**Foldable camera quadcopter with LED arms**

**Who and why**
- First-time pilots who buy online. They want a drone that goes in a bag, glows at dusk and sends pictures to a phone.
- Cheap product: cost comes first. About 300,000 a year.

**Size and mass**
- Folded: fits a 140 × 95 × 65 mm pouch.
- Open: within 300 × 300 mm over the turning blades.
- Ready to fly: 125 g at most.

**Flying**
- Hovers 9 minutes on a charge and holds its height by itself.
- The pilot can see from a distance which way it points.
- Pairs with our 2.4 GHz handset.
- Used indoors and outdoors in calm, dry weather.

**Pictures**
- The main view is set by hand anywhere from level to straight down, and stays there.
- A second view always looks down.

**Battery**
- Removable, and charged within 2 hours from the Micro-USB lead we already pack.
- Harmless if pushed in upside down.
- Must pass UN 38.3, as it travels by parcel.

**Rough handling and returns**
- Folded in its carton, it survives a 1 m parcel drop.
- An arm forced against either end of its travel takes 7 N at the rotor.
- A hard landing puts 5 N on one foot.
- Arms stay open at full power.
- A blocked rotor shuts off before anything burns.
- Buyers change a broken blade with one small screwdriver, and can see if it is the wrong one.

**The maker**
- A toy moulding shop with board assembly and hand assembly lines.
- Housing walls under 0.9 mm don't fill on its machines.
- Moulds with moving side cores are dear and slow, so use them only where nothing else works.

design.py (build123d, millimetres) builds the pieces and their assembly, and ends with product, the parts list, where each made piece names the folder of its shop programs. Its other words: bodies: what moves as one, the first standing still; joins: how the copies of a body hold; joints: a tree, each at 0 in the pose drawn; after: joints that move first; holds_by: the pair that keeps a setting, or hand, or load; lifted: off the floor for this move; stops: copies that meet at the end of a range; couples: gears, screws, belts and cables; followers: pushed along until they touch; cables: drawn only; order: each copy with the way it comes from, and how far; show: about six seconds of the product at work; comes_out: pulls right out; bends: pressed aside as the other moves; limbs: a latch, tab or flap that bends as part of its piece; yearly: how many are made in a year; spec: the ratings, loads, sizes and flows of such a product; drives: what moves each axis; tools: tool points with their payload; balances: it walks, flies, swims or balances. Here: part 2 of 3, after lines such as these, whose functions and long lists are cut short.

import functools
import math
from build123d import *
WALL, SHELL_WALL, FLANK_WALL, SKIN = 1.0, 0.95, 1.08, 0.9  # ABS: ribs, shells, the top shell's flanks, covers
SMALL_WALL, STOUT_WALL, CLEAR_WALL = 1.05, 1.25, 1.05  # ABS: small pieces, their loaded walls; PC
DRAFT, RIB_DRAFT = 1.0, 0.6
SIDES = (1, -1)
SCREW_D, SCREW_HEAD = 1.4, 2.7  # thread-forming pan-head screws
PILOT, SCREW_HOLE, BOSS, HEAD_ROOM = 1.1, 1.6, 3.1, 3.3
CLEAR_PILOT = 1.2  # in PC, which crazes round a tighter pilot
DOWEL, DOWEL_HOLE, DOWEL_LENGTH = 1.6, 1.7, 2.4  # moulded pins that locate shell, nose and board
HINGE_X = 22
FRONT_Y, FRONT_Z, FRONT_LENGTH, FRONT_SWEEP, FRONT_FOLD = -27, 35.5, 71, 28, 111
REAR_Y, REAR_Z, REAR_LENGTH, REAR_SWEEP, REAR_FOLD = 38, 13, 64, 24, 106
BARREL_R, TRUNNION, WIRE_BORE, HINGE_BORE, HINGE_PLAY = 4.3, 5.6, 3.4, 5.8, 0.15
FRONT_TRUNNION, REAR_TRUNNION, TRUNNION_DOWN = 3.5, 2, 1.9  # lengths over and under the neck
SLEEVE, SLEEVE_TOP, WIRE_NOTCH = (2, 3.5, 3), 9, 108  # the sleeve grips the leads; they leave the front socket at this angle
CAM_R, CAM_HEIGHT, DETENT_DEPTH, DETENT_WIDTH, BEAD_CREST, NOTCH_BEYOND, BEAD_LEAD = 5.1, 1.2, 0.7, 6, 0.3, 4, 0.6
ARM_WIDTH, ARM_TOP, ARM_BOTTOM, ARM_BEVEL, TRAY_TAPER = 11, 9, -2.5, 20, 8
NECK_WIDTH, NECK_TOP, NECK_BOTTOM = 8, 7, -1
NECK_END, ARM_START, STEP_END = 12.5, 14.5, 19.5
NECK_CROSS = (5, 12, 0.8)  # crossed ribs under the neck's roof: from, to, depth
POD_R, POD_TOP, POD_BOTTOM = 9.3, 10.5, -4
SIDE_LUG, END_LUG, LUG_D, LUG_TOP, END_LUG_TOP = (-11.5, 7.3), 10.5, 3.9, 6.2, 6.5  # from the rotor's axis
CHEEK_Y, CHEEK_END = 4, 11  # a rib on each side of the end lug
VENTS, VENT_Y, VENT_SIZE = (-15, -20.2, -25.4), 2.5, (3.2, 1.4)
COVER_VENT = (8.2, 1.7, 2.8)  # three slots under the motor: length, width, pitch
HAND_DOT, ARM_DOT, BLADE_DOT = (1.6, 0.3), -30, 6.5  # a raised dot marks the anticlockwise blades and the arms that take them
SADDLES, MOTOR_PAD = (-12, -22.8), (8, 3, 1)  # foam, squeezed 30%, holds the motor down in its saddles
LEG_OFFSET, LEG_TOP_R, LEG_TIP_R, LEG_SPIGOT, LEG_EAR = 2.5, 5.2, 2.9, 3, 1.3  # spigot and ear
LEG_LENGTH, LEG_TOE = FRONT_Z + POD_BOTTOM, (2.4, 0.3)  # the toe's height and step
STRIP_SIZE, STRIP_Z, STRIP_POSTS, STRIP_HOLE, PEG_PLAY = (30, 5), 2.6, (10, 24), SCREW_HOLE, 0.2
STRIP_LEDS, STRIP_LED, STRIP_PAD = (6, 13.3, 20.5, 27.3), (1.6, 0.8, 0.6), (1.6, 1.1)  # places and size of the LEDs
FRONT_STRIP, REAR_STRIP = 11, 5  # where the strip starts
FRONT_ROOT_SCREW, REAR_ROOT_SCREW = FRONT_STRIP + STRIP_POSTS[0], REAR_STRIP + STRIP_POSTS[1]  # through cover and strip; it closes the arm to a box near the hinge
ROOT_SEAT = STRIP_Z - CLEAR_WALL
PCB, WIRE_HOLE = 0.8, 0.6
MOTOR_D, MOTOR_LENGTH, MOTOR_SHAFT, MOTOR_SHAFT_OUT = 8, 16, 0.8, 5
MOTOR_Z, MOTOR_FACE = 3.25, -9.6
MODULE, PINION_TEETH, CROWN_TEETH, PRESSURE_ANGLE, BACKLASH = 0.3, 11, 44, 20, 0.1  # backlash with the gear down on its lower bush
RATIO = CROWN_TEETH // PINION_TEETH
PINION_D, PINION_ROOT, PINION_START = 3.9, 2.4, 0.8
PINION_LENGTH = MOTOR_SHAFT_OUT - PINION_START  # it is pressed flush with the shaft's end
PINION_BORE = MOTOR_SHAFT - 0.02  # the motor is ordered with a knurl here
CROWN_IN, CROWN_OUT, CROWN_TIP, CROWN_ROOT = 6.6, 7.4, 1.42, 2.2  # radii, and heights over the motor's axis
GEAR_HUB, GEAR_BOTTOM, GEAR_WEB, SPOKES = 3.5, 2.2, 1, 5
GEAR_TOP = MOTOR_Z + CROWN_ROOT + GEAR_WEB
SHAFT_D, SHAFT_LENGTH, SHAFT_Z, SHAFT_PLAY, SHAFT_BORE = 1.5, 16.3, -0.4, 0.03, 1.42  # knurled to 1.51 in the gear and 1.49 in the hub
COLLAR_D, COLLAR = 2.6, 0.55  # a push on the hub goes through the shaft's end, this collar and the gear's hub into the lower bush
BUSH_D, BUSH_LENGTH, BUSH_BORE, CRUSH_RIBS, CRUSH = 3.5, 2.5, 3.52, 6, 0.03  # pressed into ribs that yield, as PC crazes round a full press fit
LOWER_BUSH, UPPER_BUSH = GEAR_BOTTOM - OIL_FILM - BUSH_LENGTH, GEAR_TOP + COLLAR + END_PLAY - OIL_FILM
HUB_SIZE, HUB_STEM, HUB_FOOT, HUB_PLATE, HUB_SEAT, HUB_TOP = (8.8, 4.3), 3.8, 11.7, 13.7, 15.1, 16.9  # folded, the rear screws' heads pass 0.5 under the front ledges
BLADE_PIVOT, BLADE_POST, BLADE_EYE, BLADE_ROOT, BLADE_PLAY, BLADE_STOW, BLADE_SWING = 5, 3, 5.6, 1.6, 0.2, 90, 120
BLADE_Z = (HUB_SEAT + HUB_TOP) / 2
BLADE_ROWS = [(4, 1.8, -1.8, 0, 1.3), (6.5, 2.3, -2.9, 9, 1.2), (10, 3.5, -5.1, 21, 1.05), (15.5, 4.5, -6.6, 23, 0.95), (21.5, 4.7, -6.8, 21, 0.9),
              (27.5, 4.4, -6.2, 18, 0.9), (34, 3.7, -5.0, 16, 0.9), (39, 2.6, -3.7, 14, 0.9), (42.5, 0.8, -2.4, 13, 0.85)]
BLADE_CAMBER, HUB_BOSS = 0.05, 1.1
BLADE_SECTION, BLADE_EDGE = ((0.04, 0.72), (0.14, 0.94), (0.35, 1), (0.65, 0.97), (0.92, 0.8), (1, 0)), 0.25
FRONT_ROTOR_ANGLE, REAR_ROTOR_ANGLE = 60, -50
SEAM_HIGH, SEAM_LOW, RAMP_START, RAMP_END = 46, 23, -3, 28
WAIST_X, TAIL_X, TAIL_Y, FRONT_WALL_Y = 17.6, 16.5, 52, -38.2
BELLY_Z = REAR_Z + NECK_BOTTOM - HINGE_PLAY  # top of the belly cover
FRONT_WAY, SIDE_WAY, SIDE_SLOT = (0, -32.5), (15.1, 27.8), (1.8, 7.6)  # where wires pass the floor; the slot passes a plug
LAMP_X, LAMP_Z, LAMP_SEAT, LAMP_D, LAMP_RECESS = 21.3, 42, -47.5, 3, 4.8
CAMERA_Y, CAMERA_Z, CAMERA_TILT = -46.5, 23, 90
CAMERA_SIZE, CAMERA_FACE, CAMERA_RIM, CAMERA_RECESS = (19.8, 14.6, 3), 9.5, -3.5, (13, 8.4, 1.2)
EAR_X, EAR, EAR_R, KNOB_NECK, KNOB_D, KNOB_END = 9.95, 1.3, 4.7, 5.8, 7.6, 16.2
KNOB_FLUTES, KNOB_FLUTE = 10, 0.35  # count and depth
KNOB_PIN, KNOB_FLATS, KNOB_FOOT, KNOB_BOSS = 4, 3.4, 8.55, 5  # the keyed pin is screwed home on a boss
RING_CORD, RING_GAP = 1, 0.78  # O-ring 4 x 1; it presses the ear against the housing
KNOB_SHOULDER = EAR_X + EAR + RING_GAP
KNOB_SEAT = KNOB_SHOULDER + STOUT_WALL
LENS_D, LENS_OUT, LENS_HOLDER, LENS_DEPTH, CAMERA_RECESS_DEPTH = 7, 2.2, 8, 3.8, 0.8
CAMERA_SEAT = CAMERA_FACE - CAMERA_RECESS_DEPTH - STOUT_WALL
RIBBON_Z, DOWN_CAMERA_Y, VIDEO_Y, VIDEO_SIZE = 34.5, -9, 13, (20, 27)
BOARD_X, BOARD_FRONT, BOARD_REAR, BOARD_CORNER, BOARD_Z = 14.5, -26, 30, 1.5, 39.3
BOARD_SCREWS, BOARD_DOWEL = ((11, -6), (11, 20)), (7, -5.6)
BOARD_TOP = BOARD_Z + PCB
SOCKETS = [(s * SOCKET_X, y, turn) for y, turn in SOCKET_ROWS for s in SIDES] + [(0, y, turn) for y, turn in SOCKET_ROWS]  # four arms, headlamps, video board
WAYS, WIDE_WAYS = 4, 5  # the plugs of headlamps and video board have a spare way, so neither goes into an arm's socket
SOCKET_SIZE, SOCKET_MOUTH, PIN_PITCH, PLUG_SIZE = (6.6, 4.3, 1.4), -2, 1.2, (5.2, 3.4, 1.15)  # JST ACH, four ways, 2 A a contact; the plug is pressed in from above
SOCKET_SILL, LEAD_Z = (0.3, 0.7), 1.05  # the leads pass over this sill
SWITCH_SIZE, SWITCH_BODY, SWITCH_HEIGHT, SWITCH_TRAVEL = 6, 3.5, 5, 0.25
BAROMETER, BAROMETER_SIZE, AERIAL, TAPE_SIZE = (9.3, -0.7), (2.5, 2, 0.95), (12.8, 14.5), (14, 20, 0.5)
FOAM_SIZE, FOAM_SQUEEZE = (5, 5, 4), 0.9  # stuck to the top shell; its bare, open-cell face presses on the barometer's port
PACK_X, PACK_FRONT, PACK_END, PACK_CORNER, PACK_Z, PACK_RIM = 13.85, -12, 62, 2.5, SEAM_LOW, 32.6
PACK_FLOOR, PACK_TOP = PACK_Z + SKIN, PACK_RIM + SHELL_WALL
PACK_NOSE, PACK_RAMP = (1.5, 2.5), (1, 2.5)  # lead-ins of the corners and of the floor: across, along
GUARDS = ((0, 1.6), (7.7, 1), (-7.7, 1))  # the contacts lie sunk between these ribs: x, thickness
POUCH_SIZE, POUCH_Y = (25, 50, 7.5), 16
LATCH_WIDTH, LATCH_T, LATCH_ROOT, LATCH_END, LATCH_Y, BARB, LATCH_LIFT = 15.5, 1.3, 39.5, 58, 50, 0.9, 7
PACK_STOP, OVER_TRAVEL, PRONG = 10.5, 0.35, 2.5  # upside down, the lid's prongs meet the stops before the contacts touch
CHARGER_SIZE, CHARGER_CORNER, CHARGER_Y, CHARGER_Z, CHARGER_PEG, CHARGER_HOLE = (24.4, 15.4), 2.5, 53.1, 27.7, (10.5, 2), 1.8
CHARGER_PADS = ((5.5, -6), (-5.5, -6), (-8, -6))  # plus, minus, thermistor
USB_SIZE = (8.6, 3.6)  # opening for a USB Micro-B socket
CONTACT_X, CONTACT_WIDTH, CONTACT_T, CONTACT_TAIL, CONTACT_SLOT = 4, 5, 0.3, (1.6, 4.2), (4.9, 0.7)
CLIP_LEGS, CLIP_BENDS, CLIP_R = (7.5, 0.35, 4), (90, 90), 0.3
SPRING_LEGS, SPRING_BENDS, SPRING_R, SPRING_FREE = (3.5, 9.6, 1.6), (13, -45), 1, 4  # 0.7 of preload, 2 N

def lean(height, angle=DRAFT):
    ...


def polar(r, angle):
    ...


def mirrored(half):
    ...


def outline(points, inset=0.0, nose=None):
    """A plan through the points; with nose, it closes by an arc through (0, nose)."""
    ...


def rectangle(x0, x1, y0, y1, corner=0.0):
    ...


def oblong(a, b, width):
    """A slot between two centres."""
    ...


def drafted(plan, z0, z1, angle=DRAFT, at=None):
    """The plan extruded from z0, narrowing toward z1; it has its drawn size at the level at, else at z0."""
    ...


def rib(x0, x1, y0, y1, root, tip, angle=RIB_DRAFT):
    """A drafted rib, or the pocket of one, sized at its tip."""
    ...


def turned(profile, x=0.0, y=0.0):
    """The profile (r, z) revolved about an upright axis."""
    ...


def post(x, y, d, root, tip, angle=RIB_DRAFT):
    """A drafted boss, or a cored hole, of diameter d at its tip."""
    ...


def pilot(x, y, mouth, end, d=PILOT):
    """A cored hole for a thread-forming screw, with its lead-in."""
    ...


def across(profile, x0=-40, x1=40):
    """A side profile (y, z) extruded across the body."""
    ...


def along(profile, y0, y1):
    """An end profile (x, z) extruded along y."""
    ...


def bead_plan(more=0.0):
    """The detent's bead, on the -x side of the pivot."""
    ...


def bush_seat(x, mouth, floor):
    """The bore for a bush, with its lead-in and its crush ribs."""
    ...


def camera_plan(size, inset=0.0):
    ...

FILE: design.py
def knob_socket(side):
    """The keyed hole for a knob's pin, and the pilot behind it."""
    with BuildPart() as room:
        with BuildSketch(Plane.XY.offset(KNOB_FOOT)):
            Circle(KNOB_PIN / 2 + 0.06)
            Rectangle(KNOB_FLATS + 0.12, 2 * KNOB_PIN, mode=Mode.INTERSECT)
        extrude(amount=KNOB_END)
        add(pilot(0, 0, KNOB_FOOT, KNOB_BOSS - 0.2))
    return Rot(0, side * 90, 0) * room.part


def make_camera_front():
    """z is the line of sight, the origin lies on the tilt axis."""
    seat = CAMERA_SEAT
    with BuildPart() as front:
        add(drafted(camera_plan(CAMERA_SIZE), CAMERA_RIM, CAMERA_FACE))
        fillet(front.faces().sort_by(Axis.Z)[-1].edges(), 0.6)
        add(drafted(camera_plan(CAMERA_SIZE, SMALL_WALL), CAMERA_RIM, seat), mode=Mode.SUBTRACT)
        add(drafted(camera_plan(CAMERA_RECESS), CAMERA_FACE, CAMERA_FACE - CAMERA_RECESS_DEPTH, 5), mode=Mode.SUBTRACT)
        add(post(0, 0, LENS_D + 0.1, seat, CAMERA_FACE), mode=Mode.SUBTRACT)
        for s in SIDES:
            add(rib(s * KNOB_BOSS, s * 9.2, -BOSS / 2, BOSS / 2, seat, -BOSS / 2))  # boss for the knob's screw
            add(rib(s * (LENS_HOLDER / 2 + 0.1), s * (LENS_HOLDER / 2 + 0.1 + WALL), -3, 3, seat, seat - 2))
            add(knob_socket(s), mode=Mode.SUBTRACT)
    return front.part


def make_camera_back():
    with BuildPart() as back:
        add(drafted(camera_plan(CAMERA_SIZE), CAMERA_RIM, CAMERA_RIM - WALL, 25))
        for s in SIDES:
            y = CAMERA_SIZE[1] / 2 - SMALL_WALL - 0.1
            add(rib(-6, 6, s * (y - SMALL_WALL), s * y, CAMERA_RIM, CAMERA_RIM + 1.2))  # lips
        add(drafted(rectangle(-3, 3, 1, 3, 0.6), CAMERA_RIM - WALL, CAMERA_RIM), mode=Mode.SUBTRACT)  # for the ribbon
    return back.part


def knob_room():
    return turned([(0, KNOB_END), (KNOB_D / 2 - WALL - KNOB_FLUTE, KNOB_END), (KNOB_D / 2 - WALL - KNOB_FLUTE - 0.05, KNOB_END - 1.4), (HEAD_ROOM / 2 + 0.05, KNOB_END - 1.4),
                   (HEAD_ROOM / 2, KNOB_SEAT), (0, KNOB_SEAT)])


def make_camera_knob():
    """z is the distance from the middle of the aircraft; the pin is the camera's pivot."""
    shoulder, pin, head = KNOB_SHOULDER, KNOB_PIN / 2, KNOB_END - 2.4
    with BuildPart() as knob:
        add(turned([(0, KNOB_FOOT), (pin, KNOB_FOOT), (pin, shoulder), (KNOB_NECK / 2, shoulder), (KNOB_NECK / 2 + 0.05, head),
                    (KNOB_D / 2 - 0.05, head), (KNOB_D / 2, KNOB_END), (0, KNOB_END)]))
        with BuildSketch(Plane.XY.offset(head)):
            with PolarLocations(KNOB_D / 2 - KNOB_FLUTE + 0.7, KNOB_FLUTES, 180 / KNOB_FLUTES):
                Circle(0.7)
        extrude(amount=KNOB_END - head, mode=Mode.SUBTRACT)
        for s in SIDES:  # flats
            add(rib(-pin, pin, s * KNOB_FLATS / 2, s * KNOB_PIN, KNOB_FOOT - 1, EAR_X, 0), mode=Mode.SUBTRACT)
        add(knob_room(), mode=Mode.SUBTRACT)
        add(post(0, 0, SCREW_D + 0.1, KNOB_SEAT, KNOB_FOOT), mode=Mode.SUBTRACT)
    return knob.part


# ---------------------------------------------------------------- arms

def arm_plan(length, inset=0.0):
    half = [(-inset, NECK_WIDTH / 2), (NECK_END, NECK_WIDTH / 2), (ARM_START, ARM_WIDTH / 2), (length, ARM_WIDTH / 2)]
    return outline([*half, *((x, -y) for x, y in reversed(half))], inset)


def arm_body(length, hand, inset=0.0):
    """The arm's outer shape, or with inset its room; hand 1 folds toward +y."""
    side, top = ARM_WIDTH / 2 - lean(NECK_TOP), NECK_TOP - inset
    back = outline([(ARM_START, -hand * side), (length + 3, -hand * side), (length + 3, hand * side), (STEP_END, hand * side)], inset / math.cos(math.radians(ARM_BEVEL)))
    with BuildPart() as body:
        add(drafted(arm_plan(length, inset), 0, ARM_TOP - inset))
        add(rib(-5, length + 5, -10, 10, top, ARM_TOP + 1, 0).cut(drafted(back, top, ARM_TOP + 1, ARM_BEVEL, at=NECK_TOP)), mode=Mode.SUBTRACT)
        add(post(0, 0, 2 * (BARREL_R - inset - lean(top, RIB_DRAFT)), 0, top))
    return body.part


def pod_room(length):
    """What the motor cap takes from the arm's end."""
    return post(length, 0, 2 * (POD_R + 0.05 - lean(POD_TOP)), 0, POD_TOP, DRAFT)


def side_lug(length, side):
    x, y = length + SIDE_LUG[0], side * SIDE_LUG[1]
    return oblong((x, 0), (x, y), LUG_D) & rectangle(x - 3, x + 3, side * (ARM_WIDTH / 2 - 0.7), side * 12)


def motor_room(length, play):
    return Pos(length + MOTOR_FACE, 0, MOTOR_Z) * Rot(0, -90, 0) * post(0, 0, MOTOR_D + play, 0, MOTOR_LENGTH, 0)


def build_arm(length, hand, strip, screw, sweep, fold, trunnion):
    motor_end = length + MOTOR_FACE - MOTOR_LENGTH - 0.15
    with BuildPart() as ribs:
        for x in STRIP_POSTS:  # they keep the LED strip on its posts
            add(rib(strip + x - CLEAR_WALL / 2, strip + x + CLEAR_WALL / 2, -6, 6, ARM_TOP, STRIP_Z + PCB + 0.15))
        add(post(screw, 0, BOSS, ARM_TOP, STRIP_Z + PCB))
        add(pilot(screw, 0, STRIP_Z + PCB, ARM_TOP - STOUT_WALL, CLEAR_PILOT), mode=Mode.SUBTRACT)
        start, end, depth = NECK_CROSS
        with BuildSketch(Plane.XY.offset(NECK_TOP)):
            add([oblong((start, s * NECK_WIDTH / 2), (end, -s * NECK_WIDTH / 2), CLEAR_WALL) for s in SIDES])
        extrude(amount=-CLEAR_WALL - depth)
        for x in SADDLES:
            add(rib(length + x - CLEAR_WALL / 2, length + x + CLEAR_WALL / 2, -6, 6, ARM_TOP, MOTOR_Z + 1.2))
        add(motor_room(length, 0.24), mode=Mode.SUBTRACT)
        add(rib(motor_end - CLEAR_WALL, motor_end - 0.04, -1, 1, ARM_TOP, MOTOR_Z + 1.8))  # the motor's rear stop
        add(arm_body(length, hand, CLEAR_WALL / 2), mode=Mode.INTERSECT)
    with BuildPart() as arm:
        add(arm_body(length, hand))
        # hinge: cam ring with a notch for each position, and the hollow trunnion
        add(post(0, 0, 2 * CAM_R, 0, CAM_HEIGHT))
        for angle in (180 + sweep + NOTCH_BEYOND, 180 + sweep - fold - NOTCH_BEYOND):  # open and folded
            extrude(Rot(0, 0, hand * angle - 180) * bead_plan(0.03), amount=CAM_HEIGHT, dir=(0, 0, 1), mode=Mode.SUBTRACT)
        top = NECK_TOP + trunnion
        add(turned([(0, NECK_TOP), (TRUNNION / 2, NECK_TOP), (TRUNNION / 2 - lean(trunnion, RIB_DRAFT), top - 0.3), (TRUNNION / 2 - 0.3, top), (0, top)]))
        add(arm_body(length, hand, CLEAR_WALL), mode=Mode.SUBTRACT)
        add(post(0, 0, WIRE_BORE, NECK_TOP - CLEAR_WALL, top), mode=Mode.SUBTRACT)
        add(ribs.part)
        for s in SIDES:
            add(drafted(side_lug(length, s), CLEAR_WALL, LUG_TOP))
            add(pilot(length + SIDE_LUG[0], s * SIDE_LUG[1], CLEAR_WALL, LUG_TOP - CLEAR_WALL, CLEAR_PILOT), mode=Mode.SUBTRACT)
        add(pod_room(length), mode=Mode.SUBTRACT)
        with BuildSketch(Plane.XY.offset(ARM_TOP)):
            with Locations(*[(length + x, s * VENT_Y) for x in VENTS for s in SIDES]):
                SlotOverall(*VENT_SIZE)
        extrude(amount=-CLEAR_WALL, mode=Mode.SUBTRACT)
        if hand < 0:
            add(post(length + ARM_DOT, 0, HAND_DOT[0], ARM_TOP, ARM_TOP + HAND_DOT[1], 20))
    return arm.part


def make_front_left_arm():
    return build_arm(FRONT_LENGTH, 1, FRONT_STRIP, FRONT_ROOT_SCREW, FRONT_SWEEP, FRONT_FOLD, FRONT_TRUNNION)


def make_front_right_arm():
    return build_arm(FRONT_LENGTH, -1, FRONT_STRIP, FRONT_ROOT_SCREW, FRONT_SWEEP, FRONT_FOLD, FRONT_TRUNNION)


def make_rear_left_arm():
    return build_arm(REAR_LENGTH, -1, REAR_STRIP, REAR_ROOT_SCREW, REAR_SWEEP, REAR_FOLD, REAR_TRUNNION)


def make_rear_right_arm():
    return build_arm(REAR_LENGTH, 1, REAR_STRIP, REAR_ROOT_SCREW, REAR_SWEEP, REAR_FOLD, REAR_TRUNNION)


def tray(length, inset=0.0):
    """The cover's shape under the arm and the pod, or with inset its room."""
    side, start = ARM_WIDTH / 2 - inset * 1.01, ARM_START + inset * 1.5
    with BuildPart() as body:
        add(drafted(rectangle(start - 1, length, -side, side), 0, ARM_BOTTOM + inset, TRAY_TAPER))
        add(along([(start - 3, 1), (start - 3, -5), (start + 4, -5), (start, NECK_BOTTOM), (start, 1)], -8, 8), mode=Mode.SUBTRACT)
        add(turned([(0, 0), (POD_R - inset * 1.01, 0), (POD_R - inset * 1.01 + lean(POD_BOTTOM + inset, TRAY_TAPER), POD_BOTTOM + inset), (0, POD_BOTTOM + inset)], length))
    return body.part


def end_lug(length=0.0):
    return rectangle(length + POD_R - 4, length + END_LUG + LUG_D / 2, -2.3, 2.3, 1.4)


def cheeks(length, tip):
    """The ribs beside the end lug, from the seam to tip."""
    return [drafted(rectangle(length + POD_R - 2, length + CHEEK_END, s * (CHEEK_Y - 0.6), s * (CHEEK_Y + 0.6), 0.5), 0, tip, RIB_DRAFT) for s in SIDES]


def root_screw_well(x):
    return post(x, 0, HEAD_ROOM - 0.2, ARM_BOTTOM, ROOT_SEAT)


def build_arm_cover(length, strip, screw, leg):
    floor, bush_top = POD_BOTTOM + CLEAR_WALL, LOWER_BUSH + BUSH_LENGTH - 0.2
    with BuildPart() as cover:
        add(drafted(arm_plan(ARM_START + 0.5), 0, NECK_BOTTOM, TRAY_TAPER))
        add(post(0, 0, 2 * (BARREL_R - lean(1, TRAY_TAPER)), 0, NECK_BOTTOM, TRAY_TAPER))
        add(tray(length))
        lugs = [(side_lug(length, s), length + SIDE_LUG[0], s * SIDE_LUG[1], ARM_BOTTOM) for s in SIDES]
        for plan, x, y, foot in (*lugs, (end_lug(length), length + END_LUG, 0, POD_BOTTOM if leg else ARM_BOTTOM)):
            add(drafted(plan, 0, foot))
            add(post(x, y, SCREW_HOLE, foot, 0), mode=Mode.SUBTRACT)
        add(cheeks(length, ARM_BOTTOM))
        add(tray(length, CLEAR_WALL), mode=Mode.SUBTRACT)
        # lower trunnion, and the spigot that centres the barrel
        end, spigot = NECK_BOTTOM - TRUNNION_DOWN, BARREL_R - CLEAR_WALL - 0.1
        add(turned([(0, 1), (spigot - 0.3, 1), (spigot, 0.7), (spigot, -0.5), (TRUNNION / 2, -0.5), (TRUNNION / 2, end + 0.2), (TRUNNION / 2 - 0.2, end), (0, end)]))
        for s in SIDES:  # lips that stiffen and centre the neck
            lip = NECK_WIDTH / 2 - CLEAR_WALL - 0.12
            add(rib(1, ARM_START + 1.3, s * (lip - CLEAR_WALL), s * lip, 0, 1.1))
        add(post(0, 0, WIRE_BORE, 1.1, end + CLEAR_WALL), mode=Mode.SUBTRACT)
        for x in {strip + at for at in STRIP_POSTS} - {screw}:  # the strip lies on a peg and on the root screw's boss
            add(post(x, 0, 2.3, NECK_BOTTOM + 0.3 if x < ARM_START + 3 else ARM_BOTTOM + CLEAR_WALL, STRIP_Z))
            add(post(x, 0, STRIP_HOLE - PEG_PLAY, STRIP_Z, STRIP_Z + PCB - 0.05))
        add(post(screw, 0, HEAD_ROOM - 0.2 + 2 * CLEAR_WALL, ARM_BOTTOM + CLEAR_WALL, STRIP_Z))
        add(root_screw_well(screw), mode=Mode.SUBTRACT)
        add(post(screw, 0, SCREW_HOLE, ROOT_SEAT, STRIP_Z), mode=Mode.SUBTRACT)
        for x in SADDLES:
            add(rib(length + x - CLEAR_WALL / 2, length + x + CLEAR_WALL / 2, -4.7, 4.7, ARM_BOTTOM + CLEAR_WALL, 0))
            add(rib(length + x - CLEAR_WALL / 2, length + x + CLEAR_WALL / 2, -4.33, 4.33, 0, 0.9))
        add(motor_room(length, 0.04), mode=Mode.SUBTRACT)
        with BuildSketch(Plane.XY.offset(ARM_BOTTOM)):
            with Locations((length + sum(SADDLES) / 2, 0)), GridLocations(1, COVER_VENT[2], 1, 3):
                SlotOverall(*COVER_VENT[:2])
        extrude(amount=CLEAR_WALL, mode=Mode.SUBTRACT)
        for angle in (0, 115, -115):  # ribs that centre the motor cap
            spoke = Pos(length, 0) * Rot(0, 0, angle)
            add(spoke * rib(POD_R - 2.6, POD_R - 0.9, -CLEAR_WALL / 2, CLEAR_WALL / 2, floor, 0))
            add(spoke * rib(POD_R - 2.6, POD_R - CLEAR_WALL - 0.07, -CLEAR_WALL / 2, CLEAR_WALL / 2, 0, 1))
        boss = BUSH_BORE / 2 + CLEAR_WALL  # seat of the lower bush
        add(turned([(1, floor), (boss + 0.05, floor), (boss, bush_top), (1.06, bush_top)], length))
        add(bush_seat(length, bush_top, LOWER_BUSH), mode=Mode.SUBTRACT)
        if leg:  # its spigot
            r = LEG_TOP_R - CLEAR_WALL - 0.08
            end = r - (LEG_TOP_R - LEG_TIP_R) * LEG_SPIGOT / LEG_LENGTH
            add(turned([(r, POD_BOTTOM), (end, POD_BOTTOM - LEG_SPIGOT), (end - CLEAR_WALL, POD_BOTTOM - LEG_SPIGOT), (end - CLEAR_WALL - 0.04, POD_BOTTOM)], length + LEG_OFFSET))
    return cover.part


def make_front_arm_cover():
    return build_arm_cover(FRONT_LENGTH, FRONT_STRIP, FRONT_ROOT_SCREW, True)


def make_rear_arm_cover():
    return build_arm_cover(REAR_LENGTH, REAR_STRIP, REAR_ROOT_SCREW, False)


def leg_room():
    return turned([(0, 0), (LEG_TOP_R - CLEAR_WALL, 0), (LEG_TIP_R - CLEAR_WALL + 0.17, LEG_TOE[0] - LEG_LENGTH), (LEG_TIP_R - CLEAR_WALL - 0.4, 1.1 - LEG_LENGTH), (0, 1.1 - LEG_LENGTH)])


def make_leg():
    toe, step = LEG_TOE
    ankle = LEG_TIP_R + (LEG_TOP_R - LEG_TIP_R) * toe / LEG_LENGTH
    with BuildPart() as leg:
        add(turned([(0, 0), (LEG_TOP_R, 0), (ankle, toe - LEG_LENGTH), (ankle - step, toe - step - LEG_LENGTH), (LEG_TIP_R - step, -LEG_LENGTH), (0, -LEG_LENGTH)]))
        fillet(leg.edges().filter_by(GeomType.CIRCLE).sort_by(Axis.Z)[0], 0.8)
        with BuildSketch():  # the ear under the pod's end screw
            add(end_lug(-LEG_OFFSET))
            with Locations((END_LUG - LEG_OFFSET, 0)):
                Circle(SCREW_HOLE / 2, mode=Mode.SUBTRACT)
        extrude(amount=-LEG_EAR)
        add(leg_room(), mode=Mode.SUBTRACT)
    return leg.part


def cap_room():
    r, under = POD_R - CLEAR_WALL, POD_TOP - CLEAR_WALL
    return turned([(0, 0), (r, 0), (r - lean(under), under - 0.4), (r - 0.6, under), (0, under)])


def pinion_arch():
    return rib(-POD_R - 1, -POD_R + 2.8, -MOTOR_D / 2, MOTOR_D / 2, -0.5, MOTOR_Z + PINION_D / 2 + 0.5)


def make_motor_cap():
    under, boss_end = POD_TOP - CLEAR_WALL, UPPER_BUSH + 0.2
    with BuildPart() as cap:
        add(turned([(0, 0), (POD_R, 0), (POD_R - lean(POD_TOP), POD_TOP - 0.5), (POD_R - 0.9, POD_TOP + 0.4), (POD_R - 1.8, POD_TOP + 0.4), (POD_R - 2.1, POD_TOP),
                    (3.9, POD_TOP), (3.3, POD_TOP + 0.7), (0, POD_TOP + 0.7)]))
        add(drafted(end_lug(), 0, END_LUG_TOP))
        add(cheeks(0, END_LUG_TOP))
        add(pilot(END_LUG, 0, 0, END_LUG_TOP - STOUT_WALL, CLEAR_PILOT), mode=Mode.SUBTRACT)
        with BuildSketch():  # ears that the two side screws clamp
            for s in SIDES:
                add(oblong((SIDE_LUG[0], s * SIDE_LUG[1]), (-4, s * (SIDE_LUG[1] - 0.6)), LUG_D) & rectangle(-20, 0, s * (ARM_WIDTH / 2 + 0.1), s * 12))
                with Locations((SIDE_LUG[0], s * SIDE_LUG[1])):
                    Circle(SCREW_HOLE / 2 - 0.05, mode=Mode.SUBTRACT)
        extrude(amount=CLEAR_WALL)
        add(cap_room(), mode=Mode.SUBTRACT)
        add(pinion_arch(), mode=Mode.SUBTRACT)
        add(post(0, 0, BUSH_BORE + 2 * CLEAR_WALL, under, boss_end))  # seat of the upper bush
        add(bush_seat(0, boss_end, UPPER_BUSH + BUSH_LENGTH), mode=Mode.SUBTRACT)
        add(post(0, 0, SHAFT_D + 0.5, boss_end, POD_TOP + 1), mode=Mode.SUBTRACT)
    return cap.part


def make_led_strip():
    with BuildPart() as strip:
        with BuildSketch():
            Rectangle(*STRIP_SIZE, align=(Align.MIN, Align.CENTER))
            with Locations(*[(x, 0) for x in STRIP_POSTS]):
                Circle(STRIP_HOLE / 2, mode=Mode.SUBTRACT)
            with Locations(*[(STRIP_PAD[0], s * STRIP_PAD[1]) for s in SIDES]):
                Circle(WIRE_HOLE / 2, mode=Mode.SUBTRACT)
        extrude(amount=PCB)
    return strip.part


# ---------------------------------------------------------------- gears, shaft and rotor

BASE_R = MODULE * PINION_TEETH / 2 * math.cos(math.radians(PRESSURE_ANGLE))


def pinion_tooth(r):
    """Half the angle that a pinion tooth fills at the radius r, in radians."""
    involute = lambda a: math.tan(a) - a
    return math.pi / 2 / PINION_TEETH + involute(math.radians(PRESSURE_ANGLE)) - involute(math.acos(min(BASE_R / r, 1)))


def make_pinion():
    radii = (BASE_R, (BASE_R + PINION_D / 2) / 2, PINION_D / 2)
    with BuildPart() as pinion:
        with BuildSketch() as tooth:
            with BuildLine():
                flanks = [[polar(r, s * math.degrees(pinion_tooth(r))) for r in radii] for s in SIDES]
                for flank in flanks:
                    ThreePointArc(*flank)
                Line(flanks[0][2], flanks[1][2])
                Polyline(flanks[0][0], flanks[0][0] * 0.6, flanks[1][0] * 0.6, flanks[1][0])
            make_face()
            add([tooth.sketch.rotate(Axis.Z, 360 * k / PINION_TEETH) for k in range(1, PINION_TEETH)])
            Circle(PINION_ROOT / 2)
            Circle(PINION_BORE / 2, mode=Mode.SUBTRACT)
        extrude(amount=PINION_LENGTH)
        add(post(0, 0, PINION_BORE - 0.1, 0, 0.35, 30), mode=Mode.SUBTRACT)  # lead-in
    return pinion.part


def make_crown_gear():
    tip, flank_end, root = MOTOR_Z + CROWN_TIP, MOTOR_Z + PINION_D / 2, MOTOR_Z + CROWN_ROOT
    with BuildPart() as tooth:  # at each radius it is the rack that the pinion rolls on there
        for r in (CROWN_IN, (CROWN_IN + CROWN_OUT) / 2, CROWN_OUT):
            rolling = r / RATIO
            half = math.pi * r / CROWN_TEETH - rolling * pinion_tooth(rolling) - BACKLASH / 2
            width = lambda z: half + (z - MOTOR_Z - rolling) * math.tan(math.acos(BASE_R / rolling))
            with BuildSketch(Plane.YZ.offset(r)):
                Polygon(*mirrored([(width(tip), tip), (width(flank_end), flank_end), (width(flank_end) + 0.02, root)]), align=None)
        loft(ruled=True)
    with BuildPart() as gear:
        with BuildSketch(Plane.XY.offset(root)):
            Circle(CROWN_OUT + 0.05)
            Circle(CROWN_IN - 0.55, mode=Mode.SUBTRACT)
            with PolarLocations((CROWN_IN + 1) / 2, SPOKES):
                Rectangle(CROWN_IN - 1, 1.3)
        extrude(amount=GEAR_WEB)
        with PolarLocations(0, CROWN_TEETH):
            add(tooth.part)
        bore = SHAFT_BORE / 2
        add(turned([(bore, GEAR_TOP), (bore, GEAR_BOTTOM), (GEAR_HUB / 2 - 0.05, GEAR_BOTTOM), (GEAR_HUB / 2, root), (GEAR_HUB / 2, GEAR_TOP)]))
    return gear.part


def make_rotor_shaft():
    with BuildPart() as shaft:
        Cylinder((SHAFT_D - SHAFT_PLAY) / 2, SHAFT_LENGTH, align=(Align.CENTER, Align.CENTER, Align.MIN))
        chamfer(shaft.edges().filter_by(GeomType.CIRCLE), 0.2)
        with Locations((0, 0, GEAR_TOP - SHAFT_Z)):
            Cylinder(COLLAR_D / 2, COLLAR, align=(Align.CENTER, Align.CENTER, Align.MIN))
    return shaft.part


def make_hub():
    bore, floor = SHAFT_BORE / 2, SHAFT_Z + SHAFT_LENGTH  # it is pressed on until the shaft's end meets this floor
    with BuildPart() as hub:
        with BuildSketch(Plane.XY.offset(HUB_PLATE)):
            Ellipse(*HUB_SIZE)
        extrude(amount=HUB_SEAT - HUB_PLATE)
        add(post(0, 0, HUB_STEM, HUB_PLATE, HUB_FOOT, 3))
        add(post(0, 0, HUB_STEM - 0.3, HUB_SEAT, HUB_TOP))
        add(turned([(0, HUB_FOOT), (bore + 0.2, HUB_FOOT), (bore, HUB_FOOT + 0.3), (bore, floor), (0, floor)]), mode=Mode.SUBTRACT)
        for s in SIDES:  # the screws clamp the cap on these posts, so the blades stay free
            add(post(s * BLADE_PIVOT, 0, BLADE_POST, HUB_SEAT, HUB_TOP))
            add(post(s * BLADE_PIVOT, 0, BOSS, HUB_PLATE, HUB_PLATE - HUB_BOSS))
            add(pilot(s * BLADE_PIVOT, 0, HUB_TOP, HUB_PLATE - HUB_BOSS), mode=Mode.SUBTRACT)
    return hub.part


def make_hub_cap():
    with BuildPart() as cap:
        with BuildSketch(Plane.XY.offset(HUB_TOP)):
            Ellipse(*HUB_SIZE)
        extrude(amount=WALL + 0.95)
        with BuildSketch(Plane.XY.offset(HUB_TOP + SMALL_WALL)):
            Ellipse(HUB_SIZE[0] - SMALL_WALL, HUB_SIZE[1] - SMALL_WALL)
            Circle(2.2, mode=Mode.SUBTRACT)
        extrude(amount=1, mode=Mode.SUBTRACT)
        with BuildSketch(Plane.XY.offset(HUB_TOP)):
            Circle(1.25)
            with GridLocations(2 * BLADE_PIVOT, 1, 2, 1):
                Circle(SCREW_HOLE / 2)
        extrude(amount=2, mode=Mode.SUBTRACT)
    return cap.part


def camber(lead, trail, pitch):
    """How far the middle of a section stands over its chord; the shank is flat."""
    return BLADE_CAMBER * (lead - trail) * min(pitch / BLADE_ROWS[-1][3], 1)


def build_blade(turn):
    """turn 1 runs anticlockwise, seen from above; the origin is the pivot."""
    with BuildPart() as blade:
        for x, lead, trail, pitch, thick in BLADE_ROWS:
            chord, rise = lead - trail, camber(lead, trail, pitch)
            at = lambda u, up: (turn * (lead - u * chord), lean(lead - u * chord, pitch) + 4 * u * (1 - u) * rise + up)
            upper, lower = ([at(u, s * max(share * thick, BLADE_EDGE) / 2) for u, share in BLADE_SECTION] for s in SIDES)
            with BuildSketch(Plane.YZ.offset(x)):
                with BuildLine():
                    Spline(*reversed(upper), at(0, 0), *lower)
                    Line(lower[-1], upper[-1])
                make_face()
        loft()
        with BuildSketch():
            Circle(BLADE_EYE / 2)
            Rectangle(BLADE_ROWS[0][0] + 0.7, 4.2, align=(Align.MIN, Align.CENTER))
            Circle((BLADE_POST + BLADE_PLAY) / 2, mode=Mode.SUBTRACT)
        extrude(amount=BLADE_ROOT / 2, both=True)
        if turn > 0:
            add(post(BLADE_DOT, 0, HAND_DOT[0], 0.3, BLADE_ROOT / 2 + HAND_DOT[1], 20))
    return blade.part


def make_anticlockwise_blade():
    return build_blade(1)


def make_clockwise_blade():
    return build_blade(-1)


# ---------------------------------------------------------------- battery and boards

def pack_plan(inset=0.0):
    return outline(mirrored([(PACK_X - PACK_NOSE[0], PACK_FRONT), (PACK_X, PACK_FRONT + PACK_NOSE[1]), (PACK_X, PACK_END - PACK_CORNER), (PACK_X - PACK_CORNER, PACK_END)]), inset)


def under_ramp(up=0.0):
    """What the lead-in takes from under the pack's nose."""
    rise, run = PACK_RAMP
    return across([(PACK_FRONT + 2 * run, PACK_Z - rise + up), (PACK_FRONT - 2 * run, PACK_Z + 3 * rise + up), (PACK_FRONT - 2 * run, PACK_Z - 5), (PACK_FRONT + 2 * run, PACK_Z - 5)])


def pack_room():
    return drafted(pack_plan(SKIN), PACK_RIM, PACK_FLOOR).cut(under_ramp(WALL))


def pack_notches():
    clips = [rib(s * CONTACT_X - CONTACT_WIDTH / 2 - 0.1, s * CONTACT_X + CONTACT_WIDTH / 2 + 0.1, PACK_FRONT - 1, PACK_FRONT + 2, PACK_RIM, PACK_RIM - CONTACT_T - 0.12) for s in SIDES]
    return [*clips, rib(-USB_SIZE[0] / 2, USB_SIZE[0] / 2, PACK_END - 2, PACK_END + 1, PACK_RIM, CHARGER_Z + PCB - 0.4)]

def make_battery_case():
    with BuildPart() as case:
        add(drafted(pack_plan(), PACK_RIM, PACK_Z))
        for x, thickness in GUARDS:
            add(rib(x - thickness / 2, x + thickness / 2, PACK_FRONT - PRONG + 0.1, PACK_FRONT + 0.5, PACK_RIM, PACK_Z))
        add(under_ramp(), mode=Mode.SUBTRACT)
        add(pack_room(), mode=Mode.SUBTRACT)
        add(pack_notches(), mode=Mode.SUBTRACT)
        for half, end in ((LATCH_WIDTH / 2, LATCH_END), (PACK_X - SKIN, LATCH_ROOT + 3)):  # the tongue and the floor at its root are thicker
            add(across([(LATCH_ROOT - 7, PACK_FLOOR), (LATCH_ROOT - 5, PACK_Z + LATCH_T), (end, PACK_Z + LATCH_T), (end, PACK_FLOOR)], -half, half))
        with BuildSketch(Plane.XY.offset(PACK_Z)):  # the slot that frees the latch
            add(rectangle(-LATCH_WIDTH / 2 - 1, LATCH_WIDTH / 2 + 1, LATCH_ROOT, LATCH_END + 1))
            add(rectangle(-LATCH_WIDTH / 2, LATCH_WIDTH / 2, LATCH_ROOT, LATCH_END), mode=Mode.SUBTRACT)
        extrude(amount=LATCH_T, mode=Mode.SUBTRACT)
        add(across([(LATCH_Y - 2.6, PACK_Z), (LATCH_Y - 0.6, PACK_Z - BARB), (LATCH_Y - 0.03, PACK_Z - BARB), (LATCH_Y - 0.02, PACK_Z)], -3, 3))  # the springs push the barb onto the floor's bar
        for y in (LATCH_END - 0.8, LATCH_END - 2.8):  # finger grip
            add(rib(-5, 5, y - WALL / 2, y + WALL / 2, PACK_Z, PACK_Z - BARB))
        for s in SIDES:
            x, y = s * CHARGER_PEG[0], CHARGER_Y + CHARGER_PEG[1]
            add(post(x, y, 2.8, PACK_FLOOR, CHARGER_Z))  # these pegs take the push of the USB plug
            add(post(x, y, CHARGER_HOLE - PEG_PLAY, CHARGER_Z, CHARGER_Z + PCB - 0.05))
            add(rib(x - WALL / 2, x + WALL / 2, CHARGER_Y - 6.5, y, PACK_FLOOR, CHARGER_Z))
    return case.part


def make_battery_lid():
    with BuildPart() as lid:
        add(drafted(pack_plan(), PACK_RIM, PACK_TOP, 3))
        for s in SIDES:
            nose, top = PACK_FRONT - PRONG, PACK_TOP  # the prongs dip, to lead the lid under the hoops
            prong = [(PACK_FRONT + 0.5, top), (PACK_FRONT, top), (nose, PACK_RIM), (nose, PACK_RIM - WALL), (PACK_FRONT - 0.1, PACK_RIM - WALL), (PACK_FRONT - 0.1, PACK_RIM), (PACK_FRONT + 0.5, PACK_RIM)]
            add(across(prong, s * PACK_STOP - 1.5, s * PACK_STOP + 1.5))
            add(post(s * CHARGER_PEG[0], CHARGER_Y + CHARGER_PEG[1], 2.4, PACK_RIM, CHARGER_Z + PCB))
            for y0, y1 in ((PACK_FRONT + 4, PACK_FRONT + 6), (CHARGER_Y - 7, CHARGER_Y - 1)):  # lips
                add(rib(s * (PACK_X - SKIN - WALL - 0.1), s * (PACK_X - SKIN - 0.1), y0, y1, PACK_RIM, PACK_RIM - 1.2))
        with BuildSketch(Plane.XY.offset(PACK_RIM)):  # vents over the charger; its lamp shows through them
            with Locations((0, CHARGER_Y - 1)), GridLocations(3, 1, 6, 1):
                SlotOverall(12, 1.4, rotation=90)
        extrude(amount=SHELL_WALL, mode=Mode.SUBTRACT)
        add(rib(-USB_SIZE[0] / 2 + 0.1, USB_SIZE[0] / 2 - 0.1, PACK_END - 0.1 - STOUT_WALL, PACK_END - 0.1, PACK_RIM, CHARGER_Z + PCB - 0.4 + USB_SIZE[1]))
    return lid.part


def bent_line(legs, bends, radius):
    """Corners of a contact's middle line, leg by leg, with the middle of each bend."""
    at, heading, r = Vector(0, CONTACT_T / 2), 0, radius + CONTACT_T / 2
    points = [at]
    for leg, bend in zip(legs, (*bends, 0)):
        points.append(at := at + polar(leg, heading))
        if bend:
            turn = math.copysign(90, bend)
            centre = at + polar(r, heading + turn)
            points += [centre - polar(r, heading + turn + bend / 2), at := centre - polar(r, heading + turn + bend)]
            heading += bend
    return points


def bent_strip(legs, bends, radius):
    points = [(p.X, 0, p.Y) for p in bent_line(legs, bends, radius)]
    with BuildPart() as strip:
        with BuildLine() as path:
            for k in range(0, len(points), 3):
                Line(*points[k:k + 2])
                if k + 2 < len(points):
                    ThreePointArc(*points[k + 1:k + 4])
        with BuildSketch(Plane.YZ):
            Rectangle(CONTACT_WIDTH, CONTACT_T, align=(Align.CENTER, Align.MIN))
        sweep(path=path.wire())
    return strip.part


def make_battery_contact():
    with BuildPart() as clip:
        add(bent_strip(CLIP_LEGS, CLIP_BENDS, CLIP_R))
    return clip.part


def make_contact_spring():
    with BuildPart() as spring:
        add(bent_strip(SPRING_LEGS, SPRING_BENDS, SPRING_R))
        Box(*CONTACT_TAIL, CONTACT_T, align=(Align.MAX, Align.CENTER, Align.MIN))
    return spring.part


SPRING_CREST = bent_line(SPRING_LEGS, SPRING_BENDS, SPRING_R)[4].Y + (SPRING_R + CONTACT_T / 2) * (1 - math.cos(math.radians(SPRING_BENDS[0]))) + CONTACT_T / 2
SPRING_Y = round(PACK_FRONT - CONTACT_T + 0.02 - SPRING_CREST + CONTACT_T / 2, 2)  # where its tail passes the board
SLOT_Y = SPRING_Y - (CONTACT_SLOT[1] - CONTACT_T) / 2


def make_flight_board():
    with BuildPart() as board:
        with BuildSketch():
            add(rectangle(-BOARD_X, BOARD_X, BOARD_FRONT, BOARD_REAR, BOARD_CORNER))
            for places, d in (([(s * x, y) for x, y in BOARD_SCREWS for s in SIDES], SCREW_HOLE), ([(s * BOARD_DOWEL[0], BOARD_DOWEL[1]) for s in SIDES], DOWEL_HOLE), ([AERIAL], WIRE_HOLE)):
                with Locations(*places):
                    Circle(d / 2, mode=Mode.SUBTRACT)
            with Locations(*[(s * CONTACT_X, SLOT_Y) for s in SIDES]):
                SlotOverall(*CONTACT_SLOT, mode=Mode.SUBTRACT)
        extrude(amount=PCB)
    return board.part


def make_charger_board():
    with BuildPart() as board:
        with BuildSketch():
            RectangleRounded(*CHARGER_SIZE, CHARGER_CORNER)
            with Locations(*[(s * CHARGER_PEG[0], CHARGER_PEG[1]) for s in SIDES]):
                Circle(CHARGER_HOLE / 2, mode=Mode.SUBTRACT)
            with Locations(*CHARGER_PADS):
                Circle(WIRE_HOLE / 2, mode=Mode.SUBTRACT)
        extrude(amount=PCB)
    return board.part


def pad(size):
    with BuildPart() as piece:
        with BuildSketch():
            RectangleRounded(size[0], size[1], 1)
        extrude(amount=size[2])
    return piece.part


def make_barometer_foam():
    return pad(FOAM_SIZE)


def make_foam_tape():
    return pad(TAPE_SIZE)


def make_motor_pad():
    return pad(MOTOR_PAD)


# ---------------------------------------------------------------- bought parts

def make_screw(length):
    with BuildPart() as screw:
        add(turned([(0, -length), (0.15, -length), (SCREW_D / 2, 1.12 - length), (SCREW_D / 2, 0), (SCREW_HEAD / 2, 0), (SCREW_HEAD / 2, 0.6), (0.95, 1.15), (0, 1.15)]))
        with BuildSketch(Plane.XY.offset(0.55)):
            Rectangle(1.5, 0.35)
            Rectangle(0.35, 1.5)
        extrude(amount=1, mode=Mode.SUBTRACT)
    return screw.part


def make_motor_can():
    """The front face lies on z = 0, the shaft points to +z."""
    with BuildPart() as can:
        Cylinder(MOTOR_D / 2, MOTOR_LENGTH, align=(Align.CENTER, Align.CENTER, Align.MAX))
        fillet(can.edges().group_by(Axis.Z)[-1], 0.4)
        with Locations((0, 0, 0.2)):
            Cylinder(1.25, 0.6)  # nose of the front bearing
        with Locations((0, 0, -MOTOR_LENGTH)):
            Cylinder(MOTOR_D / 2 - 0.5, 0.8, mode=Mode.SUBTRACT)  # the rear cap lies inside the rim
        with Locations((0, 0, 0.5)):
            Hole(MOTOR_SHAFT / 2 + 0.03, MOTOR_LENGTH - 2.4)
    return can.part


def make_motor_shaft():
    with BuildPart() as shaft:
        with Locations((0, 0, MOTOR_SHAFT_OUT)):
            Cylinder(MOTOR_SHAFT / 2, MOTOR_SHAFT_OUT + MOTOR_LENGTH - 3, align=(Align.CENTER, Align.CENTER, Align.MAX))
        chamfer(shaft.edges().group_by(Axis.Z)[-1], 0.1)
    return shaft.part


def make_bush():
    with BuildPart() as bush:
        Cylinder(BUSH_D / 2, BUSH_LENGTH, align=(Align.CENTER, Align.CENTER, Align.MIN))
        Hole(SHAFT_D / 2)
        chamfer(bush.edges().filter_by(GeomType.CIRCLE), 0.15)
    return bush.part


def make_friction_ring():
    with BuildPart() as ring:
        Torus((KNOB_PIN + RING_CORD) / 2, RING_CORD / 2)
    return ring.part


def make_wire_sleeve():
    with BuildPart() as sleeve:
        Cylinder(SLEEVE[1] / 2, SLEEVE[2], align=(Align.CENTER, Align.CENTER, Align.MAX))
        Hole(SLEEVE[0] / 2)
    return sleeve.part


def make_headlamp():
    with BuildPart() as lamp:
        add(turned([(0, 0), (1.9, 0), (1.9, 1), (LAMP_D / 2, 1), (LAMP_D / 2, 5.16), (0, 5.16)]))
        fillet(lamp.edges().group_by(Axis.Z)[-1], LAMP_D / 2 - 0.05)
        with GridLocations(2.5, 1, 2, 1):
            Box(0.5, 0.5, 2, align=(Align.CENTER, Align.CENTER, Align.MAX))
    return lamp.part


def make_strip_led():
    with BuildPart() as led:
        Box(*STRIP_LED, align=(Align.CENTER, Align.CENTER, Align.MIN))
    return led.part


def make_camera_module():
    """The holder's face lies on z = 0, the lens looks to +z."""
    with BuildPart() as module:
        Box(LENS_HOLDER, LENS_HOLDER, LENS_DEPTH, align=(Align.CENTER, Align.CENTER, Align.MAX))
        add(turned([(0, 0), (LENS_D / 2, 0), (LENS_D / 2, LENS_OUT - 0.3), (LENS_D / 2 - 0.3, LENS_OUT), (2.6, LENS_OUT), (2.1, LENS_OUT - 0.8), (0, LENS_OUT - 0.8)]))
    return module.part


def make_camera_lens():
    with BuildPart() as lens:
        with BuildSketch(Plane.XZ):
            with BuildLine():
                Polyline((0, LENS_OUT - 0.1), (0, LENS_OUT - 0.8), (2.05, LENS_OUT - 0.8))
                RadiusArc((2.05, LENS_OUT - 0.8), (0, LENS_OUT - 0.1), -3.4)
            make_face()
        revolve(axis=Axis.Z)
    return lens.part


def make_video_board():
    with BuildPart() as module:
        Box(*VIDEO_SIZE, PCB, align=(Align.CENTER, Align.CENTER, Align.MIN))
        with Locations((0, 2, PCB)):
            Box(14, 14, 1.6, align=(Align.CENTER, Align.CENTER, Align.MIN))  # shield
        with Locations((-5, 2.5 - VIDEO_SIZE[1] / 2, PCB), (5, 2.5 - VIDEO_SIZE[1] / 2, PCB)):
            Box(8, 4, 1.4, align=(Align.CENTER, Align.CENTER, Align.MIN))  # ribbon sockets
    return module.part


def make_cell():
    with BuildPart() as cell:
        Box(*POUCH_SIZE, align=(Align.CENTER, Align.CENTER, Align.MIN))
        fillet(cell.edges().filter_by(Axis.Y), 2.5)
    return cell.part


def plug_plan(ways, more=0.0):
    """The leads leave toward -y; a key on one corner lets it in one way only."""
    x, end = (PLUG_SIZE[0] + (ways - WAYS) * PIN_PITCH) / 2 + more, SOCKET_MOUTH + PLUG_SIZE[1] + more
    return outline([(-x, SOCKET_MOUTH - more), (x, SOCKET_MOUTH - more), (x, end), (0.7 - x, end), (-x, end - 0.7)])


def make_socket(ways=WAYS):
    with BuildPart() as socket:
        with Locations((0, SOCKET_MOUTH - SOCKET_SILL[0])):
            Box(SOCKET_SIZE[0] + (ways - WAYS) * PIN_PITCH, *SOCKET_SIZE[1:], align=(Align.CENTER, Align.MIN, Align.MIN))
        with Locations((0, SOCKET_MOUTH, SOCKET_SILL[1])):
            Box((ways - 1) * PIN_PITCH + 0.8, 2, SOCKET_SIZE[2], align=(Align.CENTER, Align.CENTER, Align.MIN), mode=Mode.SUBTRACT)
        extrude(Pos(0, 0, SOCKET_SIZE[2]) * plug_plan(ways, -0.015), amount=PLUG_SIZE[2], dir=(0, 0, -1), mode=Mode.SUBTRACT)
    return socket.part


def make_plug(ways=WAYS):
    with BuildPart() as plug:
        extrude(Pos(0, 0, SOCKET_SIZE[2]) * plug_plan(ways), amount=PLUG_SIZE[2], dir=(0, 0, -1))
    return plug.part


def make_wide_socket():
    return make_socket(WIDE_WAYS)


def make_wide_plug():
    return make_plug(WIDE_WAYS)


def make_barometer():
    with BuildPart() as sensor:
        Box(*BAROMETER_SIZE, align=(Align.CENTER, Align.CENTER, Align.MIN))
        with Locations((0.7, 0, BAROMETER_SIZE[2])):
            Hole(0.15, 0.3)  # its port
    return sensor.part


def make_switch_body():
    with BuildPart() as body:
        Box(SWITCH_SIZE, SWITCH_SIZE, SWITCH_BODY, align=(Align.CENTER, Align.CENTER, Align.MIN))
        with Locations((0, 0, SWITCH_BODY)):
            Cylinder(1.85, 2.6, mode=Mode.SUBTRACT)
        with GridLocations(7.4, 4.5, 2, 2):
            Box(1.6, 0.7, 0.3, align=(Align.CENTER, Align.CENTER, Align.MIN))
    return body.part


def make_switch_button():
    with BuildPart() as button:
        with Locations((0, 0, SWITCH_HEIGHT)):
            Cylinder(1.75, SWITCH_HEIGHT - SWITCH_BODY + 0.8, align=(Align.CENTER, Align.CENTER, Align.MAX))
        chamfer(button.faces().sort_by(Axis.Z)[-1].edges(), 0.15)
    return button.part


# ---------------------------------------------------------------- places

class Arm:
    """One arm as it stands open. Front left and rear right turn clockwise."""

    def __init__(self, number, front, side):
        self.n, self.front, self.side = number, front, side
        self.name = f"{'front' if front else 'rear'} {'left' if side > 0 else 'right'}"
        y, z, self.length, heading, self.fold, self.strip, angle = (
            (FRONT_Y, FRONT_Z, FRONT_LENGTH, -FRONT_SWEEP, FRONT_FOLD, FRONT_STRIP, FRONT_ROTOR_ANGLE) if front else
            (REAR_Y, REAR_Z, REAR_LENGTH, REAR_SWEEP, REAR_FOLD, REAR_STRIP, REAR_ROTOR_ANGLE))
        self.hand, self.root_screw = (side, FRONT_ROOT_SCREW) if front else (-side, REAR_ROOT_SCREW)
        self.turn, self.angle = -self.hand, side * angle
        self.place = Location((side * HINGE_X, y, z), (0, 0, heading if side > 0 else 180 - heading))
        self.pod = self.place * Pos(self.length, 0, 0)
        self.motor = self.pod * Pos(MOTOR_FACE, 0, MOTOR_Z) * Rot(0, 90, 0)
        self.hub = self.pod * Rot(0, 0, self.angle)
        self.blades = [self.hub * Rot(0, 0, a) * Pos(BLADE_PIVOT, 0, BLADE_Z) for a in (0, 180)]
        self.body, self.rotor = f"{self.name} arm", f"{self.name} rotor"
        self.shell, self.cover = f"{self.name.capitalize()} arm-1", f"{'Front' if front else 'Rear'} arm cover-{1 if side > 0 else 2}"
        first = 1 if front else 3
        self.blade_copies = [f"{'Anticlockwise' if self.turn > 0 else 'Clockwise'} blade-{k}" for k in (first, first + 1)]
        self.blade_joints = [f"{self.name} blade {k}" for k in (1, 2)]
        self.screws = [f"Arm screw-{2 * number - 1}", f"Arm screw-{2 * number}", f"{'Leg' if front else 'Pod'} screw-{1 if side > 0 else 2}", f"Root screw-{number}"]
        self.blade_screws = [f"Blade screw-{2 * number - k}" for k in (1, 0)]
        self.leds = [f"{'White' if front else 'Red'} LED-{k + (1 if side > 0 else 5)}" for k in range(len(STRIP_LEDS))]
        self.stowed = 90 + 7 * self.hand - self.angle  # the hub lies across the arm, and the blades swing back along it

    def copy(self, *pieces):
        return [f"{piece}-{self.n}" for piece in pieces]


ARMS = [Arm(1, True, 1), Arm(2, True, -1), Arm(3, False, 1), Arm(4, False, -1)]
FROM_BELOW, FORWARD = Rot(180, 0, 0), Rot(90, 0, 0)
CAMERA = Pos(0, CAMERA_Y, CAMERA_Z) * FORWARD
CAMERA_MODULES = [CAMERA * Pos(0, 0, CAMERA_SEAT), Pos(0, DOWN_CAMERA_Y, BELLY_Z) * FROM_BELOW]
SOCKET_PLACES = [Location((x, y, BOARD_TOP), (0, 0, turn)) for x, y, turn in SOCKETS]
LAMP_SOCKET, VIDEO_SOCKET = len(ARMS), len(ARMS) + 1
CELL_Z, VIDEO_Z = PACK_FLOOR + TAPE_SIZE[2], BELLY_Z + TAPE_SIZE[2]
CLIP_Z = PACK_RIM - CLIP_LEGS[0] - CLIP_R - CONTACT_T


def point(place, x=0.0, y=0.0, z=0.0):
    return [round(v, 3) for v in (place * Pos(x, y, z)).position]


def way(place, x, y, z):
    return [round(v, 5) for v in (place * Pos(x, y, z)).position - place.position]


# ---------------------------------------------------------------- wiring

def wire(d, colour, corners):
    """A lead along straight runs between (body, point) corners, each bent to a little over three diameters' radius."""
    spots = [Vector(*at) for _, at in corners]
    runs = [(b - a).normalized() for a, b in zip(spots, spots[1:])]
    through = [(corners[0][0], spots[0], runs[0])]
    for (body, _), at, into, out in zip(corners[1:], spots[1:], runs, runs[1:]):
        back = 3.3 * d * math.tan(math.radians(into.get_angle(out)) / 2)
        through += [(body, at - into * back, into), (body, at + out * back, out)] if back > 0.15 else [(body, at, out)]
    through.append((corners[-1][0], spots[-1], runs[-1]))
    return {"d": d, "finish": f"{colour} plastic", "through": [[body, [round(v, 2) for v in at], [round(v, 3) for v in run]] for body, at, run in through]}


def pin_x(socket, pin):
    return (pin - ((WAYS if socket < LAMP_SOCKET else WIDE_WAYS) - 1) / 2) * PIN_PITCH


def plug_entry(socket, pin, run=3.0):
    """The last straight of a lead, into its plug."""
    return [("body", tuple(point(SOCKET_PLACES[socket], pin_x(socket, pin), SOCKET_MOUTH - out, LEAD_Z))) for out in (run, 0)]


def arm_wires(arm):
    """Pins 1 and 2 feed the motor, 3 and 4 the LED strip; all four run up the hollow trunnion.
    Motors, gears and sockets are alike in all arms, so plus (red or white) goes to the opposite tag where the rotor turns anticlockwise."""
    s, pivot, motor_end = arm.side, arm.place.position, arm.length + MOTOR_FACE - MOTOR_LENGTH + 0.4
    colours = ("red", "blue") if arm.turn < 0 else ("white", "black")
    for pin, colour in enumerate((*colours, "red", "black")):
        lit = pin > 1
        flank = SIDES[pin % 2] * (1 if lit else -arm.turn)
        lane = (0.5 if lit else -0.5, 0.5 * flank)
        if lit:
            pad_x = arm.strip + STRIP_PAD[0]
            inside = [(pad_x, flank * STRIP_PAD[1], STRIP_Z + PCB), (pad_x - 2.5, flank * STRIP_PAD[1], STRIP_Z + PCB + 1), (*lane, STRIP_Z + PCB + 1)]
        else:
            inside = [(x, flank * y, 1.6) for x, y in ((motor_end, 1.95), (arm.root_screw + 3, 3.3), (18, 3.3), (14, 1.95), (8, 1.95))] + [(*lane, 1.6)]
        x, y, _ = point(arm.place, *lane)
        if arm.front:  # out through the socket's notch, and in a loop to the board's front edge
            z, entry = SEAM_HIGH + (1.7 if lit else 0.9), plug_entry(arm.n - 1, pin, 3.5)
            out = polar(6.5, WIRE_NOTCH) + polar(0.45 * flank, WIRE_NOTCH - 90)
            entry_x, entry_y, _ = entry[0][1]
            outside = [(x, y, z), (s * (HINGE_X + out.X), pivot.Y + out.Y, z), (entry_x, pivot.Y + out.Y, z), (entry_x, entry_y, z - (1.8 if lit else 1.2))]
        else:  # in front of the detent leaf, and up beside the battery
            z, lane_x, lane_y, entry = SEAM_LOW + (2 if lit else 1.3), s * (15.5 if lit else 14.7), 33.4 + 0.4 * flank, plug_entry(arm.n - 1, pin, 4.2 + 0.4 * flank)
            outside = [(x, y, z), (s * 19.5, lane_y, z), (lane_x, lane_y, z), (lane_x, lane_y, entry[0][1][2] - (1.5 if lit else 3))]
        yield wire(0.6 if lit else 0.63, colour, [*((arm.body, point(arm.place, *at)) for at in inside), *(("body", at) for at in outside), *entry])


def body_wires():
    run = lambda *points: [("body", at) for at in points]
    for pin, (s, leg) in enumerate((s, leg) for s in (-1, 1) for leg in (1, -1)):  # headlamps
        x, start, y, z, lane = s * (LAMP_X + leg * 1.25), LAMP_SEAT + 2.6, -39.25 + 0.33 * leg, LAMP_Z - 0.1, pin_x(LAMP_SOCKET, pin)
        height = LAMP_Z + 0.25 + 0.3 * leg
        yield wire(0.6, "black" if pin % 2 else "red", run((x, start, height), (s * 15, start, height), (s * 11, y, z), (lane, y, z), (lane, -34, z)) + plug_entry(LAMP_SOCKET, pin))
    for pin, colour in enumerate(("red", "black", "yellow", "green")):  # supply and serial line of the video board
        y, entry = SIDE_WAY[1] + (1.5 - pin) * 0.9, plug_entry(VIDEO_SOCKET, pin, 5)[::-1]
        x, entry_y, _ = entry[1][1]
        yield wire(0.6, colour, entry + run((x, entry_y, 36.3), (x, y, 36.3), (SIDE_WAY[0], y, 36.3), (SIDE_WAY[0], y, 17.5), (8.7, y - 4.5, 17.5), (8.7, y - 4.5, VIDEO_Z + PCB)))
    socket_y, socket_z, lead_z = VIDEO_Y - VIDEO_SIZE[1] / 2 + 0.5, VIDEO_Z + PCB + 0.7, CAMERA_Z + 2
    yield wire(0.4, "orange", [("camera", (0, CAMERA_Y - CAMERA_SEAT + LENS_DEPTH, lead_z)), ("camera", (0, CAMERA_Y + 6.6, lead_z)),
                               *run((0, CAMERA_Y + 6.6, 30.5), (0, CAMERA_Y + 2, RIBBON_Z + 2), (0, FRONT_WALL_Y, RIBBON_Z), (*FRONT_WAY, RIBBON_Z), (*FRONT_WAY, 19.5),
                                    (-6, -17, 18.5), (-6, -4, socket_z + 1.5), (-6, -2.2, socket_z), (-6, socket_y, socket_z))])
    top = BELLY_Z + LENS_DEPTH
    yield wire(0.4, "orange", run((2, DOWN_CAMERA_Y, top), (2, DOWN_CAMERA_Y, top + 2), (3, -4.5, top + 2), (4, -2.2, socket_z), (4, socket_y, socket_z)))
    for s, colour in zip(SIDES, ("red", "black")):  # cell to contacts, contacts to charger
        clip_y, z = PACK_FRONT + CLIP_LEGS[1] + 2 * CLIP_R + CONTACT_T, CELL_Z + 4.6
        yield wire(1.3, colour, [("battery", (s * (CONTACT_X - 1), POUCH_Y - POUCH_SIZE[1] / 2, z)), ("battery", (s * (CONTACT_X - 1), clip_y, z))])
        x, y, low = s * CHARGER_PADS[0][0], CHARGER_Y + CHARGER_PADS[0][1], CELL_Z + 0.2
        yield wire(0.5, colour, [("battery", at) for at in ((s * (CONTACT_X + 1.2), clip_y + 0.24, z), (s * 12.3, -9.9, low + 0.1), (s * 12.3, 44, low),
                                                            (s * 7, 44, 30.5), (x, y, 30.5), (x, y, CHARGER_Z + PCB))])
    x, y = CHARGER_PADS[2][0], CHARGER_Y + CHARGER_PADS[2][1]  # the cell's thermistor
    yield wire(0.5, "white", [("battery", at) for at in ((x, POUCH_Y + POUCH_SIZE[1] / 2, 30.8), (x, y, 30.8), (x, y, CHARGER_Z + PCB))])
    yield wire(0.6, "white", run((*AERIAL, BOARD_TOP), (*AERIAL, 43.5), (AERIAL[0], AERIAL[1] - 28, 43.5)))
    yield wire(0.6, "grey", run((-8.7, VIDEO_Y + 11, VIDEO_Z + PCB), (-8.7, VIDEO_Y + 11, 17.5), (-8.7, VIDEO_Y - 12, 17.5)))
